**Six-axis robot arm for tending sheet-metal presses**

**Who needs it, and why**
- Press shops where two people feed and unload one press brake by hand. The panels are heavy, oily and sharp.
- We supply the arm with a panel pick-up tool. The control cabinet is a separate project.

**Goals**
- Payload 120 kg including the tool, with its centre up to 150 mm beyond the tool face.
- Panels to 35 kg, from 900 × 450 mm, in plain or stainless steel. Often only one face is free.
- Reach 2,450 mm from the turning axis to the tool face, 1,000 mm above the floor.
- It must face any direction, with no blind sector.
- Speed: 90°/s on the three main axes, 130°/s at the wrist.
- Repeatability 0.5 mm.

**Fits and supplies**
- Tool face to ISO 9409-1-125-6-M10.
- 400 V three-phase, 24 V signals, air at 6 bar.
- Concrete floor with bonded M20 anchors; floor area at most 1,350 × 1,350 mm.
- Moved by fork-lift: tines 150 × 50 mm, up to 1,100 mm over their outsides.
- At most 2,100 kg, with everything it stands on.

**Safety and duty**
- Oil mist, scale and dust, two shifts a day.
- A hard stop on the turning axis must hold a loaded arm at full speed. Users near a wall must be able to shorten the turn mechanically.
- The press must learn if a panel is lost, and where the arm is pointing.

**Business**
- 500 a year.
- Works cost at most 45,000 euros. Tooling at most 400,000 euros.
- We are an ordinary machine builder, with machining, sheet-metal, welding, paint and assembly shops. Foundries, forges, moulders, gear cutters and spring makers are within a day's drive.

---

**What 120 kg at full reach asks**

The payload weighs 1,180 N. Its centre lies 260 + 150 mm beyond the wrist centre, so the bend axis sees 1,180 × 0.41 = 484 N m. With 1,360 mm from elbow to wrist and the forearm 230 mm above the elbow, the payload's lever about the elbow is 1.79 m, or 2,110 N m. Forearm and wrist, estimated at 110 kg with their centre 0.93 m out, add 1,000 N m. These moments decide the layout.

**Keeping the elbow's drive off the elbow**

A plain serial arm carries the elbow motor and reducer at the elbow. They weigh 77 kg, and its shoulder must also hold the payload's whole lever: 1,180 × (0.92 + 1.79) = 3,200 N m.

I choose a parallelogram. The elbow motor sits in the turret and turns a 600 mm crank. A 950 mm rod, as long as the lower arm, works an equal lever behind the elbow. When only the shoulder moves, the forearm keeps its angle, so the shoulder feels the payload as if it hung at the elbow: 1,180 × 0.92 = 1,090 N m. The price is a fold limit. Crank and lower arm must stay between 20° and 160° apart.

**Balancing both main joints**

All three main axes use one 5 kW motor of 15.9 N m. At 3,000 rpm, ratios of 177, 165 and 180 give 102, 109 and 100°/s. At 85% efficiency they give 2,390, 2,230 and 2,430 N m.

- **Elbow.** It must hold 3,110 N m, which is too much. The crank's tail is therefore a cast counterweight of about 79 kg, 0.78 m out, which returns 600 N m. The three wrist motors behind the elbow return 160 N m. That leaves 2,350 N m, before the rod and lever help.
- **Shoulder.** Arm, linkage and payload ask about 5,000 N m at the 76° forward limit, by estimate. Two spring cans pull between the elbow and pins 230 mm above the shoulder. Each holds two nested springs, together about 35 N/mm. Compressed 287 mm, two cans give 20 kN, and 20 × 0.23 = 4.6 kN m. The worst remainder is near 40°, at about 1,400 N m.

A larger shoulder motor and reducer would also work, but they would break the common drive size and cost more than coiled wire.

**A full turn with a hard stop**

A fixed stop 28 mm wide and a lug of 24 mm, at 350 mm radius, block 52/350 rad, or 8.5°. So the lug pushes a slider along a T-slot in the base. At 32 mm from its middle place, 1° past half a turn, the slider meets a soft steel tube, 36 × 2.5 mm. By estimate the tube folds at 68 kN over 52 mm and absorbs 3.5 kJ; the loaded arm brings 2.9 kJ. The tube is then replaced. A motor still pushing at its peak of 6,400 N m adds 6,400 × 52/350 = 950 J, which makes 3.85 kJ: too much. Before release the tube must be made to take more, or the drive be shown to be off before the blow. Near a wall the turn must be shorter. A user's own block could give way and let the arm reach the wall, so the same slider and tubes take this blow too: two more dogs with the same lug lie in the box, with their dowels and screws. Their places on the turret's rim are 100° to either side of the first dog, so one dog ends the turn at 81° on its side, and two do so on both. The controller's limit there is then set to 80°. A blow at full speed folds the tube by up to 52 mm, or 8.5°, so the arm can swing to 90° before it stands. Wall and people must be beyond its reach up to there. Rubber buffers stand 1° beyond both limits of the shoulder and of the fold, and beyond the crank's lowest position.

**The forearm and its distant motors**

Bend and twist motors in the wrist would put 30 kg at 1.36 m, and the elbow would then need about 2,860 N m. They sit behind the elbow instead. Short belts drive a 30 mm tube and a 15 mm shaft inside it. Mitre gears and belts in the fork carry the motion to the bend and twist reducers.

| Axis | Ratio | Rated torque | Speed |
|---|---|---|---|
| Roll | 86 | 585 N m | 208°/s |
| Bend | 121 | 600 N m | 148°/s |
| Twist | 81 | 410 N m | 210°/s |

The bend's peak of 1,500 N m puts 1,500 / (121 × 0.85) = 14.6 N m on a 35 mm pulley radius. That is 417 N, and the belts allow 560 N.

The whole forearm rolls on one crossed roller bearing, 150 × 230 × 30 mm. It sees about 3,100 N m and is rated at 14,700 N m static, so the roll reducer carries torque only.

**Iron below the elbow, aluminium beyond it**

Ten kilograms at the wrist cost 133 N m at the elbow. Forearm, fork, elbow housing and gear case are therefore A356 aluminium. The small wrist housing stays ductile iron for its threads and bearing seats. Turret, lower arm and crank are ductile iron, and the base is grey iron. The lower arm is a closed box with walls of about 13 mm, because it carries the waist's torque as twist.

At 500 a year, every 50,000 euros of tooling adds 100 euros to each robot in the first year. All fourteen kinds of casting are therefore sand-cast from patterns, with draft and machined faces; permanent dies would strain the tooling budget. Plates are laser- or plasma-cut. Most shafts, the round covers and the bearing sleeves are turned, and most of the bearing seats on them are ground. The four spur gears are hobbed, hardened and ground.

**Holding an oily panel**

Magnets fail on most stainless sheet, and clamps need an edge. Four suction cups of 125 mm at 0.8 bar would hold 4 × 0.0123 m² × 80 kPa = 3.9 kN. On a vertical oily sheet with friction of 0.2 that leaves 785 N against a weight of 343 N. With the usual factor of two, the arm could then accelerate at only (785 / 2 − 343) / 35 = 1.4 m/s², and a fast stop could throw the panel. The tool therefore has eight cups on four rails, which hold 1,570 N and allow 12.6 m/s². Cups and hoses hold about 1.4 litres, which an ejector of 200 l/min empties in about two seconds, by estimate. Tool and panel weigh about 50 kg and load the bend axis with about 343 × 0.985 + 110 = 450 N m, within the 484 N m above. Each cup has a flow valve, so one lifted cup doesn't lose the others. Those valves also hide a lost panel from the vacuum switch, so a sprung sensor on each outer rail feels the sheet. A band on the turret's rim and a switch on the base tell the press whether the arm is in its half of the turn. That doesn't say where the arm points, so the control cabinet must also pass on the angle from the waist motor's encoder.

**Standing and lifting**

The base's own holes span 630 mm. A 1,200 × 1,120 × 32 mm floor plate spreads the anchors to 1,080 mm, so the same tipping moment pulls them 42% less. Two box tubes on the turret, 188 × 68 mm inside and 870 mm from centre to centre, take the fork-lift's tines.

**Cables and hoses**

The harness rises through a 76 mm bore on the waist axis. Motor leads lie loose in a sleeve there, so that they can twist. The harness crosses the shoulder between arm foot and crank hub, climbs inside the lower arm and crosses the elbow between its trunnions. The tool's hose and sensor cables hang outside in a loop, which gives them length for the roll.

**Bought parts, assembly and service**

Motors, cycloidal reducers, bearings, belts, pulleys, mitre gears and vacuum parts are bought.

Floor plate and base go down first, then turret, arm with crank, elbow housing, forearm and link rod. The wrist is built on a bench and its long shafts slide in through the forearm. Balancers, tool and harness follow. Shims set the taper bearings' preload and the mitre gears' backlash. Pin holes across each axis set its zero. A lidded window gives access to the motor belts.

**Check against the brief**

The angle signal is still missing and stays open: the cabinet's project must confirm that it will pass the angle on.

- Payload: not shown yet, to be tested. By estimate the elbow has only about 80 N m to spare before the rod and lever are counted; its whole moment must be worked out with weighed castings.
- Panels: size met, the cups span 745 × 395 mm of 900 × 450 mm; grip of the eight cups on oily sheet to be tested, emergency stops included.
- Reach: met, 160 + 922 + 1,615 = 2,697 mm at 1,000 mm height, where 2,450 mm is asked.
- Any direction: met, ±180°.
- Speeds: met, 100°/s at the slowest main axis and 148°/s at the slowest wrist axis, above 90 and 130°/s.
- Repeatability: to be tested.
- Tool face: met, six M10 on a 125 mm circle, 80 mm bore and 10 mm pin hole.
- Supplies: met, 400 V motors, 24 V signals and an inlet for air at 6 bar.
- Anchors: eight M20 fit the 22 mm holes. Their pull isn't shown; it must be worked out for the hardest stop, the concrete and the bonded depth.
- Floor area: met, 1,200 × 1,120 mm, within 1,350 × 1,350 mm.
- Fork-lift: the tines fit, 1,020 mm over their outsides; balance on them to be tested, and the strength of pockets, welds and screws to be worked out.
- Mass: about 1,890 kg by estimate, against 2,100 kg; to be weighed.
- Hard stop at full speed: missed by estimate if the motor still pushes; to be tested once tube or drive cut-off is settled. Shorter turn: met, 81° at either end or at both, and up to 90° while a tube folds; the added dogs meet the same slider and tubes, so the same test covers them.
- Lost-panel signal: fitted. Position signal: not met yet, only half-turns until the cabinet passes on the angle. Response of both to be tested.
- Oil, dust and two shifts: seals and grease points provided; life to be tested.
- Cost and tooling: not costed; quotes must be set against 45,000 and 400,000 euros. Sand castings, one main motor size, one wrist motor size and like shoulder and elbow reducers serve them.

I accept some weak spots. The harness is changed as one piece. Two of the turret's screws need an offset key. The twist shaft runs at 2,835 rpm, with its first whirl estimated near 4,200.

design.py (build123d, millimetres) builds the pieces and their assembly, and ends with product, the parts list, where each made piece names the folder of its shop programs. Part 1 of 5:

FILE: design.py
"""Six-axis press-tending robot, 120 kg, with a parallelogram linkage, twin spring balancers and a suction tool."""

import math
from collections import defaultdict, namedtuple
from contextlib import contextmanager
from functools import cache

from build123d import *


X, Y, Z, O = Vector(1, 0, 0), Vector(0, 1, 0), Vector(0, 0, 1), Vector(0, 0, 0)
SIDES = (1, -1)
CUT = Mode.SUBTRACT

# ---------------------------------------------------------------- skeleton
PLATE_T = 32
SHOULDER = Vector(-160, 0, PLATE_T + 1000)
ARM_L = 950  # shoulder to elbow, and the link rod
CRANK_L = 600  # the crank, and the elbow's lever
ROLL_Z = 230  # elbow to the forearm's axis
WRIST_X = -1360
FLANGE_L = 260  # wrist centre to the tool face
ANCHOR_H, BALANCER_Y = 230, 290  # the balancers' lower pins above the shoulder, and their planes
YAW, LEAN, DIP, ROLL, BEND, TWIST = 50, 36, 23, 120, 45, 53
LEAN_RANGE, DIP_RANGE, FOLD_RANGE = (-64, 76), (-30, 105), (20, 160)  # the controller's limits; the last is from crank to lower arm
OVERRUN, BUFFER_D, BUFFER_H = 1, 50, 30  # degrees from a limit to its rubber buffer
WAIST_SWING, ROLL_SWING, BEND_SWING, TWIST_SWING = 180, 300, 130, 360

BASE = Pos(0, 0, PLATE_T) * Rot(0, 0, YAW)
TURRET = Location()
ARM = Pos(SHOULDER) * Rot(0, -LEAN, 0)
CRANK = Pos(SHOULDER) * Rot(0, -DIP, 0)
LINK = Pos((CRANK * Pos(CRANK_L, 0, 0)).position) * Rot(0, -LEAN, 0)
ELBOW = Pos((ARM * Pos(0, 0, ARM_L)).position) * Rot(0, -DIP, 0)
BARREL = ELBOW * Pos(0, 0, ROLL_Z)
FOREARM = BARREL * Rot(ROLL, 0, 0)
WRIST = FOREARM * Pos(WRIST_X, 0, 0) * Rot(0, -BEND, 0)
TOOL = WRIST * Plane(-X * FLANGE_L, Y, -X).location * Rot(0, 0, -TWIST)

# ---------------------------------------------------------------- shop standards
DRAFT = 1.2
PLAY, GRIP, SHRUNK = 0.04, 0.06, 0.09  # off a journal; on a pressed pin; off a large seat in aluminium
K6, N7, P9 = 0.01, 0.012, 0.02  # on a ball bearing's journal; off its seat; off a shaft's keyway
TIGHT, SLIP = 0.03, 0.01  # interference of roller bearings and mitre gears; play of a bearing ring that floats
LEAD, EDGE_BREAK, DEBURR = 0.8, 0.3, 0.2  # lead-in chamfer; off the cut edges that a hand meets, on the mill and by brush or file
SPOT_FACE, PORT_FACE_D = 1.5, 18  # depth of a cut seat in a cast skin; its size round a grease port
PITCH = {3: 0.5, 4: 0.7, 5: 0.8, 6: 1, 8: 1.25, 10: 1.5, 12: 1.75, 16: 2, 20: 2.5}
CLEARANCE = {3: 3.4, 4: 4.5, 5: 5.5, 6: 6.6, 8: 9, 10: 11, 12: 13.5, 16: 17.5, 20: 24}
HEAD = {3: 5.5, 4: 7, 5: 8.5, 6: 10, 8: 13, 10: 16, 12: 18, 16: 24, 20: 30}
COUNTERBORE = {5: 10, 6: 11, 8: 15, 10: 18, 12: 20, 16: 26}
# shaft: key width, height, depth in the shaft; DIN 6885-1, and the low form of DIN 6885-3 on the 30 tube
KEYS = {15: (5, 5, 3), 20: (6, 6, 3.5), 22: (6, 6, 3.5), 30: (8, 5, 3.1), 35: (10, 8, 5)}
FIXTURE_D = 8  # holes by which base, crank and elbow housing are held on the machine
# Mastering: a pair of reamed holes lies across each axis. With the waist at the front, the arm at MASTER_LEAN, the forearm level and the
# wrist straight, a ground pin slides through each pair; the works measure the offsets of that pose once
MASTER_D, WAIST_MASTER_D, MASTER_LEAN = 6, 10, 30

Seat = namedtuple("Seat", "at out d depth through lead", defaults=(False, LEAD))  # a bored seat, from its mouth inward
Holes = namedtuple("Holes", "spots out d depth kind through pitch", defaults=("drill", True, None))  # kind: drill, sink, tap or ream
Round = namedtuple("Round", "outside inside", defaults=((),))  # a turned piece: two lines of (radius, z)
Keyway = namedtuple("Keyway", "shaft z length")  # on the +x side of a shaft along z


class Bolts(namedtuple("Bolts", "spots out m length grip")):
    """A group of screws: the spots under their heads, the way the heads face, thread, length and what they clamp."""

    def clear(self, sunk=0):
        sinks = [Holes([p + self.out * sunk for p in self.spots], self.out, COUNTERBORE[self.m], sunk, "sink", False)] if sunk else []
        return [Holes([p + self.out * sunk for p in self.spots], self.out, CLEARANCE[self.m], self.grip + sunk), *sinks]

    def tapped(self, through=None):
        depth = through or math.ceil(self.length - self.grip + 2 * PITCH[self.m])
        return Holes([p - self.out * self.grip for p in self.spots], self.out, self.m, depth, "tap", bool(through))

    def on(self, frame):
        return self._replace(spots=[spot(frame, p) for p in self.spots], out=way(frame, self.out))


def spigot(d):
    return d - round(0.01 * math.sqrt(d), 2)


def spot(frame, *p):
    return (frame * Pos(*p)).position


def way(frame, *v):
    return spot(frame, *v) - frame.position


def facing(at, out, across=None):
    return Plane(origin=at, x_dir=across, z_dir=out).location


def polar(r, degrees):
    return r * math.cos(math.radians(degrees)), r * math.sin(math.radians(degrees))


def circle_of(at, axis, pcd, angles, first=0):
    """Spots on a bolt circle about X, Y or Z: a number of them evenly spaced, or at the angles listed."""
    u, v = (Y, Z) if abs(axis.X) else (X, Z) if abs(axis.Y) else (X, Y)
    angles = [first + 360 * k / angles for k in range(angles)] if isinstance(angles, int) else angles
    return [at + u * polar(pcd / 2, a)[0] + v * polar(pcd / 2, a)[1] for a in angles]


def four(at, u, v):
    return [at + u * a + v * b for a, b in ((1, 1), (-1, 1), (-1, -1), (1, -1))]


def swung(degrees):
    """The frame of the lower arm at that lean, or of the crank at that dip."""
    return Pos(SHOULDER) * Rot(0, -degrees, 0)


def buffer_thread(seat):
    return Holes([seat.position], way(seat, Z), 10, 16, "tap", False)


def grease_ports(spots, out, depth):
    return Holes(spots, out, 10, depth, "tap", True, 1)


def port_face(ports):
    return Holes([p + ports.out * SPOT_FACE for p in ports.spots], ports.out, PORT_FACE_D, SPOT_FACE, "sink", False)


def reamed(at, out, depth, through=False, d=MASTER_D):
    return Holes([at], out, d, depth, "ream", through)


# ---------------------------------------------------------------- sketches and features
def corners(*points):
    """A polygon of (x, y, corner radius), anticlockwise, as the circles that its outline runs round."""
    circles = []
    for a, b, c in zip(points[-1:] + points[:-1], points, points[1:] + points[:1]):
        u, v = (Vector(*b[:2]) - Vector(*a[:2])).normalized(), (Vector(*c[:2]) - Vector(*b[:2])).normalized()
        turn = u.cross(v).Z
        centre = Vector(*b[:2]) + (v - u) * (b[2] / abs(turn))
        circles.append((centre.X, centre.Y, math.copysign(b[2], turn)))
    return circles


def side_view(frame, *points):
    """A polygon of (x, z, corner radius) in a frame that is turned about Y."""
    return corners(*[(spot(frame, x, 0, z).X, spot(frame, x, 0, z).Z, r) for x, z, r in points])


def oblong(x0, x1, y0, y1, r):
    return corners((x0, y0, r), (x1, y0, r), (x1, y1, r), (x0, y1, r))


def octagon(x, y, cut, r):
    return corners(*[(s * a, s * b, r) for s in SIDES for a, b in ((x, cut - y), (x, y - cut), (x - cut, y), (cut - x, y))])


def both_ways(*half):
    """A polygon from its lower half, mirrored about its first axis."""
    return corners(*half, *[(a, -b, r) for a, b, r in half[::-1]])


def outline(circles, inset=0):
    """Lines and arcs round circles (x, y, radius), anticlockwise; a negative radius is a hollow."""
    rings = [(Vector(x, y), r - inset) for x, y, r in circles]
    normals = []
    for (a, ra), (b, rb) in zip(rings, rings[1:] + rings[:1]):
        angle = math.atan2((b - a).Y, (b - a).X) - math.acos((ra - rb) / (b - a).length)
        normals.append(angle)
    edges = []
    for k, (c, r) in enumerate(rings):
        on = lambda angle, c=c, r=r: c + Vector(math.cos(angle), math.sin(angle)) * r
        sweep_ = (normals[k] - normals[k - 1]) % math.tau - (math.tau if r < 0 else 0)
        if abs(r * sweep_) > 1e-6:
            edges.append(Edge.make_three_point_arc(on(normals[k - 1]), on(normals[k - 1] + sweep_ / 2), on(normals[k])))
        edges.append(Edge.make_line(on(normals[k]), on(normals[k], *rings[(k + 1) % len(rings)])))
    return Wire(edges)


def across(axis, level):
    """The sketch plane across an axis: (y, z) across X, (x, z) across Y, (x, y) across Z."""
    return Plane.YZ.offset(level) if axis == X else Plane.XZ.offset(-level) if axis == Y else Plane.XY.offset(level)


def prism(circles, axis, start, end, inset=0):
    return Solid.extrude(Face(across(axis, start) * outline(circles, inset)), axis * (end - start))


def drafted(circles, axis, start, end, parting=None, edge=0):
    """A prism that leans in from its parting, with the edges at its free ends rounded."""
    parting = start if parting is None else parting
    levels = sorted({start, parting, end})
    solid = Solid.make_loft([across(axis, v) * outline(circles, abs(v - parting) * math.tan(math.radians(DRAFT))) for v in levels], True)
    rims = [e for e in solid.edges() for v in levels if v != parting and all(abs((e @ t).dot(axis) - v) < 1e-4 for t in (0, 1))]
    return solid.fillet(edge, rims) if edge else solid


def sculpted(side, plan, radius):
    """What a side view and a plan have in common, rounded where the two meet."""
    solid = (side & plan).solid()
    return solid.fillet(radius, [e for e in solid.edges() if all(s.shell().distance_to(e @ 0.4) < 1e-3 for s in (side, plan))])


def blend(builder, radius):
    """Cast fillets in the hollow corners of what has been built so far."""
    solid, normals = builder.part.solid(), defaultdict(list)
    for face in solid.faces():
        for edge in face.edges():
            normals[edge].append(face.normal_at(edge @ 0.5))
    sharp = {e: (n[0] - n[1]).normalized() for e, n in normals.items() if len(n) == 2 and n[0].dot(n[1]) < 0.97}
    add(solid.fillet(radius, [e for e, along in sharp.items() if solid.is_inside(e @ 0.5 + along * 0.2)]), mode=Mode.REPLACE)


def flowing(rows, section, count=24):
    """A loft through sections at even steps, on smooth curves through the rows."""
    rates = [[(v - u) / (b[0] - a[0]) for u, v in zip(a, b)] for a, b in zip(rows, rows[1:])]
    slopes = [rates[0], *([2 * p * q / (p + q) if p * q > 0 else 0 for p, q in zip(a, b)] for a, b in zip(rates, rates[1:])), rates[-1]]
    wires = []
    for i in range(count):
        s = rows[0][0] + (rows[-1][0] - rows[0][0]) * i / (count - 1)
        k = max(j for j in range(len(rows) - 1) if rows[j][0] <= s)
        h = rows[k + 1][0] - rows[k][0]
        t = (s - rows[k][0]) / h
        wires.append(section(*[(1 + 2 * t) * (1 - t) ** 2 * a + t * (1 - t) ** 2 * h * p + t * t * (3 - 2 * t) * b + t * t * (t - 1) * h * q
                               for a, b, p, q in zip(rows[k], rows[k + 1], slopes[k], slopes[k + 1])]))
    return Solid.make_loft(wires)


def drum(d, axis, start, end, at=O):
    return Solid.make_cylinder(d / 2, abs(end - start), Plane(at + axis * min(start, end), z_dir=axis))


def block(x0, x1, y0, y1, z0, z1):
    return Solid.make_box(x1 - x0, y1 - y0, z1 - z0, Plane((x0, y0, z0)))


def hexagon(flats, start, end):
    return prism([(*polar(flats / math.sqrt(3), 60 * k), 0) for k in range(6)], Z, start, end)


def spun(points, axis=Z, at=O):
    """A solid of revolution from its half section of (radius, height)."""
    section = Face(Wire.make_polygon([(r, 0, z) for r, z in points]))
    return Solid.revolve(Plane(at, z_dir=axis) * section, 360, Axis(at, axis))


def steps(z, *sizes, lead=LEAD, bore=False):
    """The line of a shaft or bore from z through (diameter, up to z) steps, with its outer corners chamfered."""
    s, line = -1 if bore else 1, []
    for k, (d, top) in enumerate(sizes):
        low, high = (lead if j in (-1, len(sizes)) or s * (d - sizes[j][0]) > 3 * lead else 0 for j in (k - 1, k + 1))
        line += [(d / 2 - s * low, z)] * bool(low) + [(d / 2, z + low), (d / 2, top - high)] + [(d / 2 - s * high, top)] * bool(high)
        z = top
    return line


def bores(z, *sizes, lead=LEAD):
    return steps(z, *sizes, lead=lead, bore=True)


def half_section(shape):
    inside = list(shape.inside) or [(0, shape.outside[0][1]), (0, shape.outside[-1][1])]
    return Face(Wire.make_polygon([(r, 0, z) for r, z in [*shape.outside, *inside[::-1]]]))


def tap_drill(holes):
    """Diameter and depth of the hole under a thread."""
    pitch = holes.pitch or PITCH[holes.d]
    return {8: 6.8, 12: 10.2}.get(holes.d, holes.d - pitch), holes.depth + (0 if holes.through else math.ceil(2 * pitch))


def drill(*groups):
    for h in groups:
        end = -h.depth - h.through
        line = [(h.d / 2, 1), (h.d / 2, end)]
        if h.kind == "tap" and not h.through:
            core, deep = tap_drill(h)
            line += [(core / 2, end), (core / 2, -deep)]
        add([spun([(0, 1), *line, (0, line[-1][1])], h.out, p) for p in h.spots], mode=CUT)


def bore(*seats):
    for s in seats:
        end = -s.depth - s.through
        add(spun([(0, 0), (s.d / 2 + s.lead, 0), *[(s.d / 2, -s.lead)] * bool(s.lead), (s.d / 2, end), (0, end)], s.out, s.at), mode=CUT)


def key_seat(k):
    width, _, depth = KEYS[k.shaft]
    add(prism([(0, k.z + s * (k.length - width) / 2, (width - P9) / 2) for s in SIDES], X, k.shaft / 2 - depth, k.shaft), mode=CUT)


def keyway_top(shaft):
    return shaft / 2 + KEYS[shaft][1] - KEYS[shaft][2] + 0.3


def hub_keyway(shaft, start, end):
    add(block(0, keyway_top(shaft), -KEYS[shaft][0] / 2, KEYS[shaft][0] / 2, start, end), mode=CUT)


CORD, SQUEEZE, GROOVE_W = 3, 0.6, 4  # O-rings


def ring_groove(d, z, into):
    r, depth = (d + CORD - GROOVE_W) / 2, into * (CORD - SQUEEZE)
    add(spun([(r, z), (r + GROOVE_W, z), (r + GROOVE_W, z + depth), (r, z + depth)]), mode=CUT)


Groove = namedtuple("Groove", "d z")  # for an O-ring round a spigot in a bore of d


def spigot_groove(g):
    root = g.d / 2 - CORD + SQUEEZE
    add(spun([(root, g.z - GROOVE_W / 2), (g.d, g.z - GROOVE_W / 2), (g.d, g.z + GROOVE_W / 2), (root, g.z + GROOVE_W / 2)]), mode=CUT)


MODULE, BACKLASH, PRESSURE = 2, 0.12, math.radians(20)


def half_tooth(module, teeth, r):
    """Half the angle that an involute tooth fills at radius r."""
    involute = lambda a: math.tan(a) - a
    pitch_r = module * teeth / 2
    return (math.pi * module / 2 - BACKLASH) / (2 * pitch_r) + involute(PRESSURE) - involute(math.acos(min(1, pitch_r * math.cos(PRESSURE) / r)))


def spur_outline(teeth):
    radii = [MODULE * (teeth / 2 + h) for h in (-1.25, -0.8, 0.1, 1)]
    on = lambda k, s, r: Vector(*polar(r, 360 * k / teeth + s * math.degrees(half_tooth(MODULE, teeth, r))))
    edges = []
    for k in range(teeth):
        up, down = [on(k, -1, r) for r in radii], [on(k, 1, r) for r in radii[::-1]]
        edges += [Edge.make_spline(up), Edge.make_line(up[-1], down[0]), Edge.make_spline(down), Edge.make_line(down[-1], on(k + 1, -1, radii[0]))]
    return Face(Wire(edges))


def turned(shape, *holes, groove=None, keyways=()):
    with BuildPart() as piece:
        revolve(half_section(shape), Axis.Z)
        if groove:
            spigot_groove(groove)
        for k in keyways:
            key_seat(k)
        drill(*holes)
    return piece.part


def plate(circles, thickness, *holes, windows=()):
    with BuildPart() as piece:
        extrude(Face(outline(circles), [outline(w) for w in windows]), thickness, dir=Z)
        drill(*holes)
    return piece.part


# ---------------------------------------------------------------- standard parts
@cache
def make_screw(m, length):
    with BuildPart() as screw:
        revolve(half_section(Round([(m / 2 - 0.5, -length), (m / 2, 0.5 - length), (m / 2, 0)])), Axis.Z)
        revolve(half_section(Round([(HEAD[m] / 2, 0), (HEAD[m] / 2, 0.9 * m), (0.44 * HEAD[m], m)])), Axis.Z)
        add(hexagon(0.8 * m, 0.45 * m, m), mode=CUT)
    return screw.part


@cache
def make_nut(m):
    with BuildPart() as nut:
        add(hexagon(HEAD[m], 0, {6: 5.2, 10: 8.4, 12: 10.8, 20: 18}[m]))
        add(drum(m, Z, 0, m), mode=CUT)
    return nut.part


SQUARE_NUT, SQUARE_NUT_H = 13, 6.5  # DIN 557 M8


@cache
def make_square_nut():
    half = SQUARE_NUT / 2
    return plate(oblong(-half, half, -half, half, 0.5), SQUARE_NUT_H, Holes([Z * SQUARE_NUT_H], Z, 8, SQUARE_NUT_H, "tap"))


@cache
def make_ring(inside, outside, width):
    return turned(Round(steps(0, (outside, width), lead=0.3), bores(0, (inside, width), lead=0.3) if inside else ()))


@cache
def make_set_screw():
    with BuildPart() as screw:
        revolve(half_section(Round(steps(-8, (5, 0), lead=0.5))), Axis.Z)
        add(hexagon(2.5, -3, 0), mode=CUT)
    return screw.part


@cache
def make_key(width, height, length):
    return plate([(s * (length - width) / 2, 0, width / 2) for s in SIDES], height)


@cache
def make_o_ring(d):
    with BuildPart() as ring:
        Torus((d + CORD) / 2, CORD / 2)
    return ring.part


@cache
def make_seal(shaft, outside, width):
    r, heel, rim = shaft / 2, outside / 2 - 2, outside / 2 + 0.1
    with BuildPart() as seal:
        add(spun([(r + 1, 0), (rim, 0), (rim, width), (heel, width), (heel, 2), (r + 3, 2), (r + 2, width - 1), (r - 0.1, width - 2)]))
    return seal.part


Circlip = namedtuple("Circlip", "d t groove slot back lug")  # DIN 472
CIRCLIP_42, CIRCLIP_55 = Circlip(42, 1.75, 44.5, 1.85, 4.1, 5.9), Circlip(55, 2, 58, 2.15, 5, 6.8)


@cache
def make_circlip(c):
    r = c.groove / 2
    with BuildPart() as ring:
        with BuildSketch():
            Circle(r)
            with Locations((0, -0.2 * c.back)):
                Circle(r - 0.8 * c.back, mode=CUT)
            with Locations(*[polar(r - c.lug / 2 - 0.1, s * 18 - 90) for s in SIDES]):
                Circle(c.lug / 2)
                Circle(1.25, mode=CUT)
            Rectangle(c.lug + 1.2, 2 * r, align=(Align.CENTER, Align.MAX), mode=CUT)
        extrude(amount=c.t)
    return ring.part


def circlip_groove(c, axis, level):
    return drum(c.groove, axis, level, level + c.slot)


Bearing = namedtuple("Bearing", "name bought d outside width cup cone race", defaults=(None, None, None))
BEARING_6004 = Bearing("Bearing 6004", "ball bearing 6004-2RS C3, 20 x 42 x 12", 20, 42, 12)
BEARING_6202 = Bearing("Bearing 6202", "ball bearing 6202-2RS, 15 x 35 x 11", 15, 35, 11)
BEARING_6302 = Bearing("Bearing 6302", "ball bearing 6302-2RS C3, 15 x 42 x 13", 15, 42, 13)
BEARING_6306 = Bearing("Bearing 6306", "ball bearing 6306, open, 30 x 72 x 19", 30, 72, 19)
BEARING_6217 = Bearing("Bearing 6217", "ball bearing 6217-2RS C3, 85 x 150 x 28", 85, 150, 28)
BEARING_6006 = Bearing("Bearing 6006", "ball bearing 6006-2RS C3, 30 x 55 x 13", 30, 55, 13)
BEARING_6915 = Bearing("Bearing 6915", "ball bearing 6915-2RS, 75 x 105 x 16", 75, 105, 16)
ROLL_BEARING = Bearing("Roll bearing", "crossed roller bearing 150 x 230 x 30, split outer ring, sealed, 156 kN and 14,700 N m static", 150, 230, 30, race=186)
ELBOW_BEARING = Bearing("Elbow bearing", "taper roller bearing 30212, 60 x 110 x 23.75, cone 22 wide", 60, 110, 23.75, 19, 22)
LINK_BEARING = Bearing("Link bearing", "taper roller bearing 32008, 40 x 68 x 19", 40, 68, 19, 14.5, 19)
SHIM_T = 1  # picked at assembly, to preload a pair of taper roller bearings or to set a mitre gear's backlash


@cache
def make_bearing_ring(b, outer):
    if not b.cup:
        race = b.race or b.d + 0.32 * (b.outside - b.d)
        r, middle, half = race / 2 + 0.05 * outer, b.width / 2, (b.outside - b.d) / 8
        balls = [(r, 0), (r, middle - half), (r + half, middle), (r, middle + half), (r, b.width)]  # the row of balls or rollers keeps the rings together
        return turned(Round(steps(0, (b.outside, b.width), lead=0.3), balls) if outer else Round(balls, bores(0, (b.d, b.width), lead=0.3)))
    small = (b.d + 0.6 * (b.outside - b.d)) / 2
    large = small + b.cup / 4
    if outer:
        return turned(Round(steps(0, (b.outside, b.cup), lead=0.3), [(small + PLAY, 0), (large + PLAY, b.cup)]))
    nose = b.width - b.cone
    return turned(Round([(small - 3, nose), (small - 3, 2), (small + 0.5, 2), (large, b.cup), (small - 1, b.cup + 1), (small - 1, b.width)], bores(nose, (b.d, b.width))))


@cache
def make_grease_fitting(nipple):
    with BuildPart() as fitting:
        add(drum(10, Z, -6, 0))
        add(hexagon(13, 0, 5))
        if nipple:
            revolve(half_section(Round([(2.5, 5), (2.2, 8), (3.25, 10), (2, 13)])), Axis.Z)
    return fitting.part


# ---------------------------------------------------------------- servo motors: the flange face is z = 0, the shaft points to -z
Motor = namedtuple("Motor", "name bought frame flange pilot pcd m screw shaft reach key body cap cap_d sockets grams")
MAIN_MOTOR = Motor("Main motor", "AC servo motor 5 kW 400 V, 15.9 N m, 3000 rpm, with 24 V brake and absolute encoder", 175, 18, 114.3, 200, 12, 30, 35, 79,
                   Keyway(35, -46, 56), 335, 47, 165, ((300, 28), (245, 15)), (11000, 11500, 7500, 2200, 250, 200))
WRIST_MOTOR = Motor("Wrist motor", "AC servo motor 2.5 kW 400 V, 8 N m, 3000 rpm, with 24 V brake and absolute encoder", 130, 14, 110, 145, 8, 25, 22, 55,
                    Keyway(22, -35, 32), 298, 43, 104, ((273, 21), (235, 15)), (5000, 5500, 3300, 1100, 150, 100))
SHAFT_SHOULDER, SOCKET_H = 6, 10


def motor_bolts(m):
    return Bolts(circle_of(Z * m.flange, Z, m.pcd, 4, 45), Z, m.m, m.screw, m.flange)


def shaft_thread(m):
    return Holes([-Z * m.reach], -Z, 8, 20, "tap", False)


@cache
def make_motor_housing(m):
    half, room = m.frame / 2, 0.86 * m.frame
    with BuildPart() as housing:
        add(prism(octagon(half, half, 0.18 * half, 0), Z, 0, m.flange))
        add(prism(octagon(half, half, 0.585 * half, 3), Z, m.flange, m.body))
        add(drum(spigot(m.pilot), Z, -4, 0))
        for z in (60, m.body - 110):  # seams between end shields and stator
            add(drum(2 * m.frame, Z, z, z + 2) - drum(m.frame - 3, Z, z, z + 2), mode=CUT)
        for z, d in m.sockets:
            add(drum(d + 4, X, half - 2, half + SOCKET_H, Z * z))
        add([drum(room, Z, 25, m.body - 20), drum(m.shaft + 5 + PLAY, Z, -4, m.body)], mode=CUT)
        ring_groove(m.pilot + 5, 0, 1)
        drill(*motor_bolts(m).clear())
    return housing.part


@cache
def make_motor_rotor(m):
    with BuildPart() as rotor:
        revolve(half_section(Round(steps(-m.reach, (m.shaft - PLAY / 2, -SHAFT_SHOULDER), (m.shaft + 5, 50), (0.5 * m.frame, m.body - 115),
                                         (m.shaft + 5, m.body - 45), (0.65 * m.frame, m.body - 39), (m.shaft + 5, m.body), (12, m.body + 22)))), Axis.Z)
        key_seat(m.key)
        drill(shaft_thread(m))
    return rotor.part


@cache
def make_motor_stator(m):
    return turned(Round(steps(30, (0.76 * m.frame, 50), (0.86 * m.frame, m.body - 115), (0.76 * m.frame, m.body - 95), lead=3), bores(30, (0.5 * m.frame + 2, m.body - 95))))


@cache
def make_motor_brake(m):
    return turned(Round(steps(m.body - 80, (0.8 * m.frame, m.body - 20)),
                        bores(m.body - 80, (m.shaft + 15, m.body - 45.2), (0.68 * m.frame, m.body - 38.8), (m.shaft + 15, m.body - 20), lead=0)))


@cache
def make_motor_encoder(m):
    return turned(Round(steps(m.body, (0.6 * m.cap_d, m.body + 30)), bores(m.body, (12.2, m.body + 30))))


@cache
def make_motor_cap(m):
    half = m.cap_d / 2
    with BuildPart() as cap:
        add(drafted(octagon(half, half, 0.585 * half, 0.25 * half), Z, m.body, m.body + m.cap, edge=8))
        add(drum(m.cap_d - 12, Z, m.body, m.body + m.cap - 4), mode=CUT)
    return cap.part


# ---------------------------------------------------------------- cycloidal reducers: the output face is z = 0, the input is toward +z
Reducer = namedtuple("Reducer", "name carrier_d length hollow case input case_bolts carrier_bolts rings grams")
MOTOR_FACE = 136  # of the shoulder and elbow motors
ROLL_BORE = 200  # takes the roll reducer and the seal on its carrier
STALK_BEARING_Z, STALK_SHIM_Z = 133, 161  # shoulders on the twist reducer's input shaft
SEALING_CAP_T = 8  # closes the twist carrier's bore, through which an anvil backs the input shaft while its bearing and gear are pressed on
WAIST_REDUCER = Reducer("Waist reducer", 400, 110, 120, steps(15, (600, 77), (spigot(440), 105)),
                        Round(steps(60, (119.9, 115), (150, 142), (100 - PLAY, 147)), bores(60, (90, 147))),
                        Bolts(circle_of(Z * 117, Z, 560, range(-130, 131, 20)), Z, 16, 65, 40), Bolts(circle_of(Z * 96, Z, 330, 18), Z, 16, 120, 96), (370, (470, 77, -1)), (72000, 70000, 5000))
SHOULDER_REDUCER = Reducer("Shoulder reducer", 230, 104, 58, steps(28, (spigot(274), 70), (325, 100), (spigot(274), 108)),
                           Round(steps(40, (57.9, 120)), bores(40, (35, 120))),
                           Bolts(circle_of(Z * MOTOR_FACE, Z, 300, 16, 11.25), Z, 12, 90, MOTOR_FACE - 70), Bolts(circle_of(Z * 86, Z, 170, 12), Z, 16, 110, 86), (205, (277, 100, -1)), (16000, 27000, 900))
ELBOW_REDUCER = SHOULDER_REDUCER._replace(name="Elbow reducer")
ROLL_REDUCER = Reducer("Roll reducer", 170, 72, 71, steps(15, (spigot(ROLL_BORE), 35), (250, 60)),
                       Round(steps(30, (70.9, 76), (100, 113), (56 - PLAY, 118)), bores(30, (46, 118))),
                       Bolts(circle_of(Z * 60, Z, 226, 12, 15), Z, 10, 45, 25), Bolts(circle_of(Z * 58, Z, 120, 9), Z, 12, 80, 58), (138, (204, 35, 1)), (7000, 10000, 2500))
BEND_REDUCER = Reducer("Bend reducer", 130, 55, 30.1, steps(32, (spigot(150), 48), (183, 60)), Round(steps(20, (30, 71), (20, 95))),
                       Bolts(circle_of(Z * 60, Z, 167, [22.5 * k for k in (0, *range(2, 15))]), Z, 8, 25, 12),  # none where the belt passes
                       Bolts(circle_of(Z * 42, Z, 92, [s * 36 * k for s in SIDES for k in range(1, 5)]), Z, 12, 60, 42), (112, (140, 60, -1)), (2300, 5600, 300))
TWIST_REDUCER = Reducer("Twist reducer", 110, 68, 30, steps(13, (164, 68), (spigot(124), 74)), Round(steps(35, (29.9, 74), (37, STALK_BEARING_Z), (30 + K6, STALK_BEARING_Z + 19), (28, STALK_SHIM_Z), (20, 184))),
                        Bolts(circle_of(Z * 20, Z, 144, 12, 15), -Z, 6, 60, 48), Bolts(circle_of(Z * -30, Z, 54, 6, 30), -Z, 12, 50, 30), (None, (128, 68, -1)), (3200, 3600, 700))
WAIST_WHEEL_BOLTS = Bolts(circle_of(Z * 16, Z, 126, 6), Z, 8, 30, 16)
ROLL_WHEEL_BOLTS = Bolts(circle_of(Z * 12, Z, 80, 6), Z, 6, 25, 12)
WAIST_WHEEL_Z, ROLL_WHEEL_Z = 142, 113
BEND_DOWEL, TWIST_DOWEL = X * 46, Vector(*polar(72, -30), 68)  # in the bend carrier; in the twist case, whose hole takes the mastering pin at its other end
BEND_INPUT_KEY, TWIST_INPUT_KEY = Keyway(20, 83, 18), Keyway(20, 173, 18)
WAIST_OUTLET = grease_ports([Vector(0, 300, 38)], Y, 102)  # old grease leaves below the discs


def bearing_rows(d, low, high, grow):
    """Two angular-contact rows between parts that turn in each other."""
    size = d / 40 + grow
    return [spun([(d / 2 + a * size, z + b * size) for a, b in ((1, 0), (0, 1), (-1, 0), (0, -1))]) for z in (0.8 * low + 0.2 * high, 0.2 * low + 0.8 * high)]


def main_bearings(r, grow):
    """The roll reducer has none: the crossed roller bearing before it carries its output."""
    return [] if r is ROLL_REDUCER else bearing_rows(r.carrier_d, r.case[0][1], min(r.case[-1][1], r.length), grow)


def input_bearings(r, grow):
    return bearing_rows(r.hollow, r.input.outside[0][1], r.length, 1 + grow)


def make_reducer_case(r):
    with BuildPart() as case:
        revolve(half_section(Round(r.case, bores(r.case[0][1], (r.carrier_d, r.case[-1][1])))), Axis.Z)
        for row in main_bearings(r, 0):
            add(row)
        if r.rings[1]:
            ring_groove(*r.rings[1])
        drill(*([r.case_bolts.tapped(), WAIST_OUTLET] if r is WAIST_REDUCER else r.case_bolts.clear(7 if r is TWIST_REDUCER else 0)))
        if r is TWIST_REDUCER:
            drill(reamed(TWIST_DOWEL, Z, TWIST_DOWEL.Z, True, MASTER_D + PLAY / 2))
    return case.part


def make_reducer_carrier(r):
    with BuildPart() as carrier:
        revolve(half_section(Round(steps(0, (spigot(r.carrier_d), r.length)))), Axis.Z)
        add(drum(r.hollow, Z, 0 if r in (WAIST_REDUCER, ROLL_REDUCER, TWIST_REDUCER) else r.input.outside[0][1] - 0.1, r.length), mode=CUT)
        add(main_bearings(r, 0.06) + input_bearings(r, 0.06), mode=CUT)
        if r.rings[0]:
            ring_groove(r.rings[0], 0, 1)
        drill(*([r.carrier_bolts.tapped()] if r is TWIST_REDUCER else r.carrier_bolts.clear(r.length - r.carrier_bolts.grip)))
        if r is BEND_REDUCER:
            drill(reamed(BEND_DOWEL, -Z, 14, d=10 + PLAY / 2))
        if r is TWIST_REDUCER:
            bore(Seat(O, -Z, r.hollow, SEALING_CAP_T))
    return carrier.part


def make_reducer_input(r):
    with BuildPart() as gear:
        revolve(half_section(r.input), Axis.Z)
        add(input_bearings(r, 0))
        if r is WAIST_REDUCER:
            drill(WAIST_WHEEL_BOLTS.on(Pos(Z * WAIST_WHEEL_Z)).tapped())
        elif r is ROLL_REDUCER:
            drill(ROLL_WHEEL_BOLTS.on(Pos(Z * ROLL_WHEEL_Z)).tapped())
        elif r.input.inside:
            hub_keyway(MAIN_MOTOR.shaft, 0, 2 * r.length)
        else:
            key_seat(BEND_INPUT_KEY if r is BEND_REDUCER else TWIST_INPUT_KEY)
    return gear.part


# ---------------------------------------------------------------- spur gears with ground flanks, in the reducers' bath of NLGI 00 fluid grease
WAIST_TEETH, ROLL_TEETH = (33, 99), (52, 128)
WAIST_WHEEL = Round(steps(0, (MODULE * (WAIST_TEETH[1] + 2), 26), lead=0), bores(0, (100, 16), (170, 26)))
ROLL_WHEEL = Round(steps(0, (MODULE * (ROLL_TEETH[1] + 2), 24), lead=0), bores(0, (56, 12), (228, 24)))
WAIST_PINION = Round(steps(0, (MODULE * (WAIST_TEETH[0] + 2), 30), (54, 74), lead=0), bores(0, (MAIN_MOTOR.shaft, 74)))
ROLL_PINION = Round(steps(0, (MODULE * (ROLL_TEETH[0] + 2), 25), (44, 50), lead=0), bores(0, (WRIST_MOTOR.shaft, 50)))
END_WASHER = Round(steps(0, (44, 5), lead=0.5), bores(0, (9, 5), lead=0))
END_BOLT = Bolts([Z * 5], Z, 8, 20, 5)


def spur_gear(blank, teeth, bolts=None):
    face = blank.outside[1][1]
    with BuildPart() as gear:
        extrude(spur_outline(teeth), face, dir=Z)
        if not bolts:
            add(drum(2 * blank.outside[-1][0], Z, face, blank.outside[-1][1]))
        revolve(half_section(Round(blank.inside)), Axis.Z, mode=CUT)
        if bolts:
            drill(*bolts.clear())
        else:
            hub_keyway(2 * blank.inside[1][0], 0, blank.outside[-1][1])
    return gear.part


def make_waist_wheel():
    return spur_gear(WAIST_WHEEL, WAIST_TEETH[1], WAIST_WHEEL_BOLTS)


def make_roll_wheel():
    return spur_gear(ROLL_WHEEL, ROLL_TEETH[1], ROLL_WHEEL_BOLTS)


def make_waist_pinion():
    return spur_gear(WAIST_PINION, WAIST_TEETH[0])


def make_roll_pinion():
    return spur_gear(ROLL_PINION, ROLL_TEETH[0])


@cache
def make_end_washer():
    return turned(END_WASHER)


# ---------------------------------------------------------------- floor plate and base; the base's +x is its rear
FLOOR_PLATE, PLATE_CHAMFER = oblong(-600, 600, -560, 560, 5), 1.5
ANCHORS = Holes(four(Z * PLATE_T, X * 540, Y * 440) + four(Z * PLATE_T, X * 465, Y * 505), Z, 22, PLATE_T)
FOOT_T, BASE_H, BASE_DECK, WAIST_SEAT = 35, 146, 118, 153
BASE_FOOT, BASE_BODY, BASE_ROOM = octagon(357, 315, 90, 25), octagon(345, 303, 170, 45), octagon(329, 287, 160, 30)
PANEL_X, PANEL_Z, PANEL_T, BOX_Y, OPENING_Y = 425, 75, 4, 175, 143  # connector box
BASE_BOX = oblong(250, PANEL_X + 30, -BOX_Y, BOX_Y, 12)
BASE_BOLTS = Bolts(four(Z * FOOT_T, X * 315, Y * 218) + four(Z * FOOT_T, X * 258, Y * 275), Z, 20, 60, FOOT_T)
PIPE_D, PIPE_L = 85, 240
PIPE = Round(steps(-16, (spigot(PIPE_D), 0), (116, 8), (PIPE_D, PIPE_L), lead=1), bores(-16, (76, PIPE_L), lead=2))  # it stands above the drains of the turret's well
PIPE_GROOVE = Groove(PIPE_D, -8)
PIPE_BOLTS = Bolts(circle_of(Z * 8, Z, 101, 4, 45), Z, 6, 20, 8)
WAIST_UNIT = Pos(0, 0, WAIST_SEAT)
PANEL = facing((PANEL_X, 0, PANEL_Z), X, Y)
PANEL_OUTLINE = oblong(-167, 167, -58, 58, 6)
PANEL_BOLTS = Bolts(four(Z * PANEL_T, X * 156, Y * 45), Z, 6, 16, PANEL_T)
SOCKET_SPOTS, AIR_SPOT, GLAND_SPOT = [Vector(s * 73, 8) for s in SIDES], Vector(0, -28), Vector(-80, -29)
SOCKET_WINDOWS = [oblong(p.X - 56, p.X + 56, p.Y - 18, p.Y + 18, 2) for p in SOCKET_SPOTS]  # heavy-duty housing, size 24B
SOCKET_BOLTS = Bolts(four(Z * 5, X * 65, Y * 16), Z, 4, 10, 5)
EARTH_BOLT = Bolts([Vector(115, -32, PANEL_T)], Z, 6, 20, PANEL_T)  # the panel is left bare under it and where it meets the base
PANEL_HOLES = [*PANEL_BOLTS.clear(), *EARTH_BOLT.clear(), Holes([p + Z * PANEL_T for p in (AIR_SPOT, GLAND_SPOT)], Z, 16, PANEL_T, "tap", True, 1),
               *[SOCKET_BOLTS.on(Pos(p + Z * PANEL_T)).tapped(PANEL_T) for p in SOCKET_SPOTS]]
# The waist's stop: the lug under a dog pushes a slider along a T-slot, from either side, until it meets a soft steel tube just past half a turn.
# The tube folds at about 68 kN over 52 mm and takes 3.5 kJ, where the loaded arm brings 2.9 kJ at full reach and speed; it is then renewed
STOP_AT, DOG_LUG_W, DOG_LUG_H = Vector(350, 0, 150), 24, 20
SLIDER_W, SLIDER_L, SLIDER_NECK, SLIDER_NOSE, SLIDER_PLAY = 50, 80, 32, 28, 0.5
SLIDER_FOOT, SLIDER_SHOULDER, SLIDER_BACK, SLIDER_TOP = -24, 18, 32, 52  # from the tubes' axis
STOP_TRAVEL = (DOG_LUG_W + SLIDER_NOSE) / 2 + round(STOP_AT.X * math.radians(OVERRUN))
CRUSH_D, CRUSH_BORE, CRUSH_L, CRUSH_FLOOR = 36, 31, 86, 12
CRUSH_TUBE = Round(steps(0, (28, 2), (CRUSH_D, CRUSH_L), lead=0), bores(0, (8, CRUSH_FLOOR), (CRUSH_BORE, CRUSH_L), lead=0))
STOP_END, STOP_LIP, STOP_WAY, STOP_SLOT = STOP_TRAVEL + SLIDER_L / 2 + CRUSH_L, 55, SLIDER_W / 2 + SLIDER_PLAY, SLIDER_NECK / 2 + SLIDER_PLAY  # half lengths and half widths
STOP_SIDE, STOP_WALL, STOP_FACED, STOP_TOP = 48, 23, 50, STOP_AT.Z + SLIDER_BACK
STOP_HOUSING = oblong(STOP_AT.X - STOP_SIDE, STOP_AT.X + STOP_SIDE, -STOP_END - STOP_WALL - 7, STOP_END + STOP_WALL + 7, 14)
CRUSH_BOLTS = {s: Bolts([STOP_AT + Y * s * (STOP_END + STOP_WALL)], Y * s, 8, 35, STOP_WALL) for s in SIDES}
BRACKET_T, BRACKET_OUTLINE = 6, oblong(-30, 30, -14, 125, 5)
SWITCH_NOSE = 77  # set 6 from the cam band
SWITCH_BRACKET = Pos(STOP_AT.X + STOP_SIDE, 0, 0) * Rot(0, -DRAFT, 0) * facing(Z * 168, X, Y)
SWITCH_BOLTS = Bolts([Vector(s * 16, 0, BRACKET_T) for s in SIDES], Z, 6, 16, BRACKET_T)
SWITCH_HOLE = Holes([Vector(0, 103, BRACKET_T)], Z, 18, BRACKET_T, "tap", True, 1)
WAIST_MASTER = Vector(*polar(322, 163))
BASE_RIB = corners((298, 20, 3), (378, 20, 3), (378, 42, 6), (298, 126, 3))
BASE_SIDE_HOLES = [Holes([Vector(0, 315, 6)], Y, 8, 30),  # a drain
                   *[Holes([Vector(x, s * 301.5, 80) for x in (-130, 130)], Y * s, 8, 9, "tap", False) for s in SIDES]]
BASE_SEATS = [Seat(Z * (WAIST_SEAT + 5), Z, WAIST_REDUCER.carrier_d, 5), Seat(Z * WAIST_SEAT, Z, PIPE_D, WAIST_SEAT - BASE_DECK, True)]
BASE_FIXTURE = Holes(four(Z * BASE_H, X * 172, Y * 172), Z, FIXTURE_D, BASE_H - BASE_DECK)
BASE_HOLES = [*BASE_BOLTS.clear(), WAIST_REDUCER.carrier_bolts.on(WAIST_UNIT).tapped(), PIPE_BOLTS.on(WAIST_UNIT).tapped(),
              PANEL_BOLTS.on(PANEL).tapped(), SWITCH_BOLTS.on(SWITCH_BRACKET).tapped(), *CRUSH_BOLTS[1].clear(), *CRUSH_BOLTS[-1].clear(), *BASE_SIDE_HOLES,
              reamed(WAIST_MASTER + Z * BASE_H, Z, 15, d=WAIST_MASTER_D)]
BASE_BOSS_D, BASE_TIE = 440, Vector(200, 0, 49)
TRUNK_D, BRANCH_D = 28, 22  # the harness through the waist, and up the arm


def make_floor_plate():
    with BuildPart() as floor:
        extrude(Face(outline(FLOOR_PLATE)), PLATE_T, dir=Z)
        chamfer(floor.edges().group_by(Axis.Z)[-1], PLATE_CHAMFER)
        drill(ANCHORS, BASE_BOLTS.on(Pos(Z * PLATE_T)).tapped(PLATE_T))
    return floor.part


def tie_bridge(at, along, bundle, half_span, *others):
    """A cast bar across Y under or in front of the harness, with two windows for each cable tie."""
    back = -Z if along == X else -X
    with BuildPart() as bridge:
        for reach, thick, spans, mode in ((17, 7, [(-half_span, half_span)], Mode.ADD), (7, 14, [(p.Y + s * 10, p.Y + s * 24) for p in (at, *others) for s in SIDES], CUT)):
            middle, half = at + back * (bundle / 2 + 7), along * reach - back * thick
            add([prism(oblong(middle.X - half.X, middle.X + half.X, middle.Z - half.Z, middle.Z + half.Z, 4), Y, *span) for span in spans], mode=mode)
    return bridge.part


def boss(d, axis, start, end, at=O):
    """A round boss with draft: d is the size of its face."""
    return spun([(0, start), (d / 2 + 0.06 * (end - start), start), (d / 2, end), (0, end)], axis, at)


@cache
def base_skin():
    with BuildPart() as skin:
        add(drafted(BASE_FOOT, Z, 0, FOOT_T, edge=5))
        add(drafted(BASE_BODY, Z, 0, BASE_H, edge=20))
        add(boss(BASE_BOSS_D, Z, BASE_H - 5, WAIST_SEAT + 5))
        blend(skin, 6)
        add(drafted(BASE_BOX, Z, 0, BASE_H) & block(0, PANEL_X, -200, 200, -10, 200))
        rib = prism(BASE_RIB, Y, -12, 12) & drafted(oblong(280, 376, -10, 10, 4), Z, 0, 130)
        add([Pos(math.copysign(40, polar(1, a)[0]), 0) * Rot(0, 0, a) * rib for a in range(45, 360, 90)])
        add(drafted(STOP_HOUSING, Z, 0, STOP_TOP))
    return skin.part


@cache
def base_room():
    with BuildPart() as room:
        add(drafted(BASE_ROOM, Z, -30, BASE_DECK, edge=14))
        add(prism(oblong(-OPENING_Y, OPENING_Y, 28, BASE_DECK - 8, 12), X, 280, PANEL_X + 30))
        add(spun([(150, BASE_DECK - 7), (180, BASE_DECK - 7), (190, BASE_DECK + 1), (140, BASE_DECK + 1)]), mode=CUT)  # keeps the reducer's screw holes blind
        add(spun([(0, 100), (82, 100), (30, 140), (0, 140)]))  # bell mouth for the cables
        add(tie_bridge(BASE_TIE, X, TRUNK_D, 320), mode=CUT)
    return room.part


def casting(skin, room, seats, holes):
    with BuildPart() as piece:
        add(skin)
        if room:
            add(room, mode=CUT)
        bore(*seats)
        drill(*holes)
    return piece.part


def stop_way():
    """An open pocket for each tube, the T-slot between them, and a face for each tube's screw."""
    with BuildPart() as slot:
        add([prism(oblong(-STOP_WAY, STOP_WAY, *sorted((s * STOP_LIP, s * STOP_END)), 10), Z, SLIDER_FOOT, SLIDER_TOP) for s in SIDES])
        add([block(-half, half, -2 * STOP_LIP, 2 * STOP_LIP, SLIDER_FOOT, top) for half, top in ((STOP_WAY, SLIDER_SHOULDER + SLIDER_PLAY), (STOP_SLOT, SLIDER_TOP))])
        add([block(-STOP_SIDE, STOP_SIDE, *sorted((s * (STOP_END + STOP_WALL), s * 200)), SLIDER_BACK - STOP_FACED, SLIDER_TOP) for s in SIDES])
    return Pos(STOP_AT) * slot.part


def make_base():
    return casting(base_skin(), [base_room(), stop_way()], BASE_SEATS, [BASE_FIXTURE, *BASE_HOLES])


def make_stop_slider():
    with BuildPart() as slider:
        for width, length, top in ((SLIDER_W, SLIDER_L, SLIDER_SHOULDER), (SLIDER_NECK, SLIDER_L, SLIDER_BACK), (SLIDER_NECK, SLIDER_NOSE, SLIDER_TOP)):
            with BuildSketch(Plane.XY.offset(SLIDER_FOOT)):
                Rectangle(width, length)
            extrude(amount=top - SLIDER_FOOT)
    return slider.part


@cache
def make_crush_tube():
    return turned(CRUSH_TUBE)


def make_cable_pipe():
    return turned(PIPE, *PIPE_BOLTS.clear(), groove=PIPE_GROOVE)


def make_connector_panel():
    with BuildPart() as panel:
        add(plate(PANEL_OUTLINE, PANEL_T, *PANEL_HOLES, windows=SOCKET_WINDOWS))
        chamfer(panel.faces().sort_by(Axis.Z)[-1].outer_wire().edges(), DEBURR)
    return panel.part


def angle_section(foot, height, t):
    """A foot along +x with a leg bent up at its end; the inside radius is the thickness."""
    return corners((0, 0, 0), (foot, 0, 2 * t), (foot, height, 0), (foot - t, height, 0), (foot - t, t, t), (0, t, 0))


def make_switch_bracket():
    return plate(BRACKET_OUTLINE, BRACKET_T, *SWITCH_BOLTS.clear(), SWITCH_HOLE)


@cache
def make_panel_socket():
    with BuildPart() as socket:
        add(prism(oblong(-70, 70, -21.5, 21.5, 3), Z, 0, 5))
        add(prism(oblong(-55.5, 55.5, -17.5, 17.5, 4), Z, -18, 28))
        add(prism(oblong(-52, 52, -14, 14, 2), Z, 12, 28), mode=CUT)
        drill(*SOCKET_BOLTS.clear())
    return socket.part


@cache
def make_bulkhead(way_d):
    with BuildPart() as fitting:
        add([drum(16, Z, -14, 22), hexagon(20, 0, 8)])
        add(drum(way_d, Z, -14, 22), mode=CUT)
    return fitting.part


def make_zone_switch():
    with BuildPart() as switch:
        add([drum(18, Z, -SWITCH_NOSE, 15), hexagon(24, 0, 4)])
    return switch.part


# ---------------------------------------------------------------- turret, about the waist axis with heights from the floor
FLANGE_D, FLANGE_Z, FLANGE_TOP, LEDGE_TOP = 620, 262, 318, 284
SKIRT_R, WELL_R, DECK_Z, WELL_FLOOR, DECK_TOP = 245, 233, 375, 399, 405
COLUMN_Y, COLUMN_REAR, COLUMN_WALL, CHEEK_Y, CHEEK_R, HOOD_Y, LUG_Y = 217, 37, 16, 123, 196, 255, 252

COLUMN = [(425, -345, -298), (560, -346, -300), (700, -364, -316), (790, -392, -344), (880, -420, -366)]  # height, front at the middle and at the sides
GAP_FLOOR, STEP_X, STEP_Z = 860, -180, 497  # the column's lower edge steps up here
CARRIER_Y = 95
WAIST_CASE = Pos(0, 0, PLATE_T + WAIST_SEAT)
WAIST_MESH = Rot(0, 0, 25)
WAIST_MOTOR = WAIST_MESH * Pos(MODULE * sum(WAIST_TEETH) / 2, 0, DECK_TOP) * Rot(0, 0, 180)
SIDE_UNITS = {s: facing(Y * s * CARRIER_Y, Y * s, -Z) for s in SIDES}  # from the shoulder
DOG_T, DOG_PCD = 25, 656
DOGS_AT = [Rot(0, 0, a) * Pos(0, 0, FLANGE_Z - DOG_T) for a in (180, 80, 280)]  # the last two places are for like dogs from the box, to shorten the swing; these two, with four dowels and eight screws, come on top of the pieces listed here
STOP_DOG_AT = DOGS_AT[0]
STOP_DOG_BOLTS = Bolts(circle_of(Z * (DOG_T + 12), Z, DOG_PCD, (-7, 15, 25, 35)), Z, 12, 35, 12)
STOP_DOG = corners((*polar(305, -11), 3), (*polar(348, -11), 4), (350, -22, 8), (385, -19, 4), (385, 19, 4), (350, 22, 8), *[(*polar(351, a), 150) for a in (15, 27)],
                   (*polar(348, 39), 4), (*polar(305, 39), 3), *[(*polar(308, a), 150) for a in (27, 15, 2)])
DOG_DOWELS = Holes(circle_of(Z * DOG_T, Z, DOG_PCD, (0, 8)), Z, 12, 16, "ream", False)  # they take the blow
CHEEK_RECESS_Y, MASTER_R = 165, 177
CHEEK_MASTERS = dict(zip(SIDES, circle_of(O, Y, 2 * MASTER_R, (165, 0))))  # beside the motor plates, from the shoulder
BAND_T, BAND_W, BAND_ARC = 5, 27, 190
BAND = Rot(0, 0, 232) * Pos(0, 0, 288)
BAND_BOLTS = [Bolts([Vector(*polar(FLANGE_D / 2 + BAND_T, a), BAND_W / 2)], Vector(*polar(1, a)), 4, 12, BAND_T) for a in (4, 68, 128, 186)]
LEDGE = facing((-380, 0, 850), (-X + Z).normalized(), Y)
STOP_LUG, CRANK_BELLY = Vector(39, 152, 242), Vector(598, -60, -200)  # where the lower arm meets its rear buffer, and the crank its lower one
REAR_STOP = swung(LEAN_RANGE[0] - OVERRUN) * facing(STOP_LUG + X * BUFFER_H, -X, Z)
CRANK_STOP = swung(DIP_RANGE[0] - OVERRUN) * Pos(CRANK_BELLY - Z * BUFFER_H)
CRANK_STOP_SEAT = side_view(CRANK_STOP, (-28, 0, 3), (-28, -26, 10), (44, -80, 3), (54, -64, 3), (28, 0, 3))
STOP_BLOCK_T, STOP_BLOCK_FOOT = 50, 50  # the rear buffer's block, screwed to the back of a cheek
STOP_BLOCK_AT = facing((SHOULDER.X + CHEEK_R, STOP_LUG.Y + STOP_BLOCK_T / 2, 890), -Y, X)
STOP_FACE = [spot(STOP_BLOCK_AT.inverse() * REAR_STOP, X * s * 30) for s in SIDES]
STOP_BLOCK = corners((0, 0, 0), (STOP_BLOCK_FOOT, 0, 5), (STOP_BLOCK_FOOT, 122, 10), (90, 165, 10), *[(p.X, p.Y, 5) for p in STOP_FACE], (0, STOP_FACE[1].Y, 0))
STOP_BLOCK_BOLTS = Bolts([Vector(STOP_BLOCK_FOOT, y, STOP_BLOCK_T / 2) for y in (25, 100)], X, 16, 80, STOP_BLOCK_FOOT)
STOP_BLOCK_HOLES = [*STOP_BLOCK_BOLTS.clear(), buffer_thread(STOP_BLOCK_AT.inverse() * REAR_STOP)]
BATTERY_PLATE = facing((-164, -243, 739), -Y, X)
BATTERY_OUTLINE, BATTERY_T = oblong(-62, 62, -84, 84, 8), 4
BATTERY_PLATE_BOLTS = Bolts(four(Z * BATTERY_T, X * 53, Y * 74), Z, 6, 16, BATTERY_T)
GROMMET_SPOT, GROMMET_D, TURRET_TIE = Vector(-15, 0, 735), 40, Vector(-172, -17, 680)
SPLICE_TIE, BRANCH_TIES = Vector(-212, -100, TURRET_TIE.Z), {s: Vector(-180, s * 160, TURRET_TIE.Z) for s in SIDES}  # on the same bridge
SADDLE_T, POCKET_ROWS = 25, ((183, 84), (138, 160))
POCKET_BOLTS = Bolts([Vector(s * x, y, SADDLE_T) for s in SIDES for x, y in POCKET_ROWS], Z, 16, 50, SADDLE_T)
POCKETS = {s: facing(SHOULDER + Y * s * HOOD_Y, Y * s, -X * s) for s in SIDES}
HOOD = [(SHOULDER.X + x, SHOULDER.Z + z, r) for x, z, r in ((-190, 52, 12), (190, 52, 12), (138, 120, 64), (0, 30, 172), (-138, 120, 64))]
HOOD_BLEND = ((COLUMN_Y - 8, -40, 0), (COLUMN_Y + 5, 26, 50), (HOOD_Y - 1, 46, 0), (COLUMN_Y - 8, 46, 0))
ANCHOR = SHOULDER + Z * ANCHOR_H
LUG = [(ANCHOR.X - 52, ANCHOR.Z - 50, 10), (ANCHOR.X + 52, ANCHOR.Z - 50, 10), (ANCHOR.X, ANCHOR.Z, 40)]
LUG_INNER, LUG_BOSS_D = {1: 207, -1: CHEEK_Y}, 60
MOTOR_PADS = [(WAIST_MOTOR.position, 160), *[(p, 28) for p in motor_bolts(MAIN_MOTOR).on(WAIST_MOTOR).tapped().spots]]  # middle and diameter
TURRET_SEATS = {
    "foot": [Seat(Z * FLANGE_Z, -Z, 440, 30), Seat(Z * DECK_Z, -Z, 105, 12), Seat(Z * (DECK_Z + 12), -Z, 90, 18, True)],
    "well": [Seat(WAIST_MOTOR.position, Z, MAIN_MOTOR.pilot, DECK_TOP - DECK_Z, True)],
    **{s: [Seat(SHOULDER + Y * s * HOOD_Y, Y * s, 364, HOOD_Y - CHEEK_RECESS_Y), Seat(SHOULDER + Y * s * CHEEK_RECESS_Y, Y * s, 274, CHEEK_RECESS_Y - CHEEK_Y, True),
           Seat(ANCHOR + Y * s * (LUG_Y + 6), Y * s, 32, 42)] for s in SIDES}}
POCKET_THREADS = [POCKET_BOLTS.on(POCKETS[s]).tapped() for s in SIDES]
TURRET_GREASE = [grease_ports([Vector(*polar(SKIRT_R, a), 350)], Vector(*polar(1, a)), 38) for a in (80, 40)]
TURRET_HOLES = [*WAIST_REDUCER.case_bolts.on(WAIST_CASE).clear(16), motor_bolts(MAIN_MOTOR).on(WAIST_MOTOR).tapped(),
                *[h for at in DOGS_AT for h in STOP_DOG_BOLTS.on(at).clear(10)], *[b.on(BAND).tapped() for b in BAND_BOLTS],
                *[reamed(spot(at, p), -Z, 15, d=DOG_DOWELS.d + PLAY / 2) for at in DOGS_AT for p in DOG_DOWELS.spots],
                reamed(WAIST_MASTER + Z * FLANGE_Z, -Z, LEDGE_TOP - FLANGE_Z, True, WAIST_MASTER_D),
                *[reamed(SHOULDER + CHEEK_MASTERS[s] + Y * s * CHEEK_RECESS_Y, Y * s, CHEEK_RECESS_Y - CHEEK_Y, True) for s in SIDES],
                *[SHOULDER_REDUCER.case_bolts.on(Pos(SHOULDER) * SIDE_UNITS[s]).tapped() for s in SIDES], *POCKET_THREADS, *TURRET_GREASE,
                *[Holes([GROMMET_SPOT + Y * s * COLUMN_Y], Y * s, GROMMET_D, COLUMN_WALL) for s in SIDES],
                *[Holes([Vector(*polar(SKIRT_R, a), WELL_FLOOR + 9)], Vector(*polar(1, a)), 16, SKIRT_R - WELL_R + 2) for a in (25, 100)],  # the well's drains
                *map(buffer_thread, (LEDGE, CRANK_STOP)), STOP_BLOCK_BOLTS.on(STOP_BLOCK_AT).tapped(), BATTERY_PLATE_BOLTS.on(BATTERY_PLATE).tapped()]


def column_section(z, front, corner, wall=0):
    """Flat sides and back, and a crowned front."""
    r, y = 32, COLUMN_Y - 32
    rise = corner - front - 8
    crown = (y * y + rise * rise) / (2 * rise)
    centre, joint = Vector(front + r + crown, 0, z), [Vector(front + r + rise, s * y, z) for s in SIDES]
    meet = [p + (p - centre).normalized() * (r - wall) for p in joint]
    flank = [p + Y * s * (r - wall) for p, s in zip(joint, SIDES)]
    back = [Vector(COLUMN_REAR + 3 * wall, p.Y, z) for p in flank]
    return Wire([Edge.make_line(back[0], flank[0]), Edge.make_tangent_arc(flank[0], -X, meet[0]), Edge.make_three_point_arc(meet[0], (front + wall, 0, z), meet[1]),
                 Edge.make_tangent_arc(flank[1], -X, meet[1]), Edge.make_line(flank[1], back[1]), Edge.make_line(back[1], back[0])])


def under_ledge(drop):
    x, z = LEDGE.position.X, LEDGE.position.Z - drop
    return prism([(x - 100, z - 100, 0), (x + 100, z + 100, 0), (x - 100, z + 100, 0)], Y, -300, 300)


def column_steps(wall=0):
    return [drafted(oblong(STEP_X - wall, 200, 380, STEP_Z + wall, 20 + wall), Y, s * (COLUMN_Y + 10), 0) for s in SIDES]


def crank_stop_seat():
    return prism(CRANK_STOP_SEAT, Y, CRANK_BELLY.Y - 28, CRANK_BELLY.Y + 28)
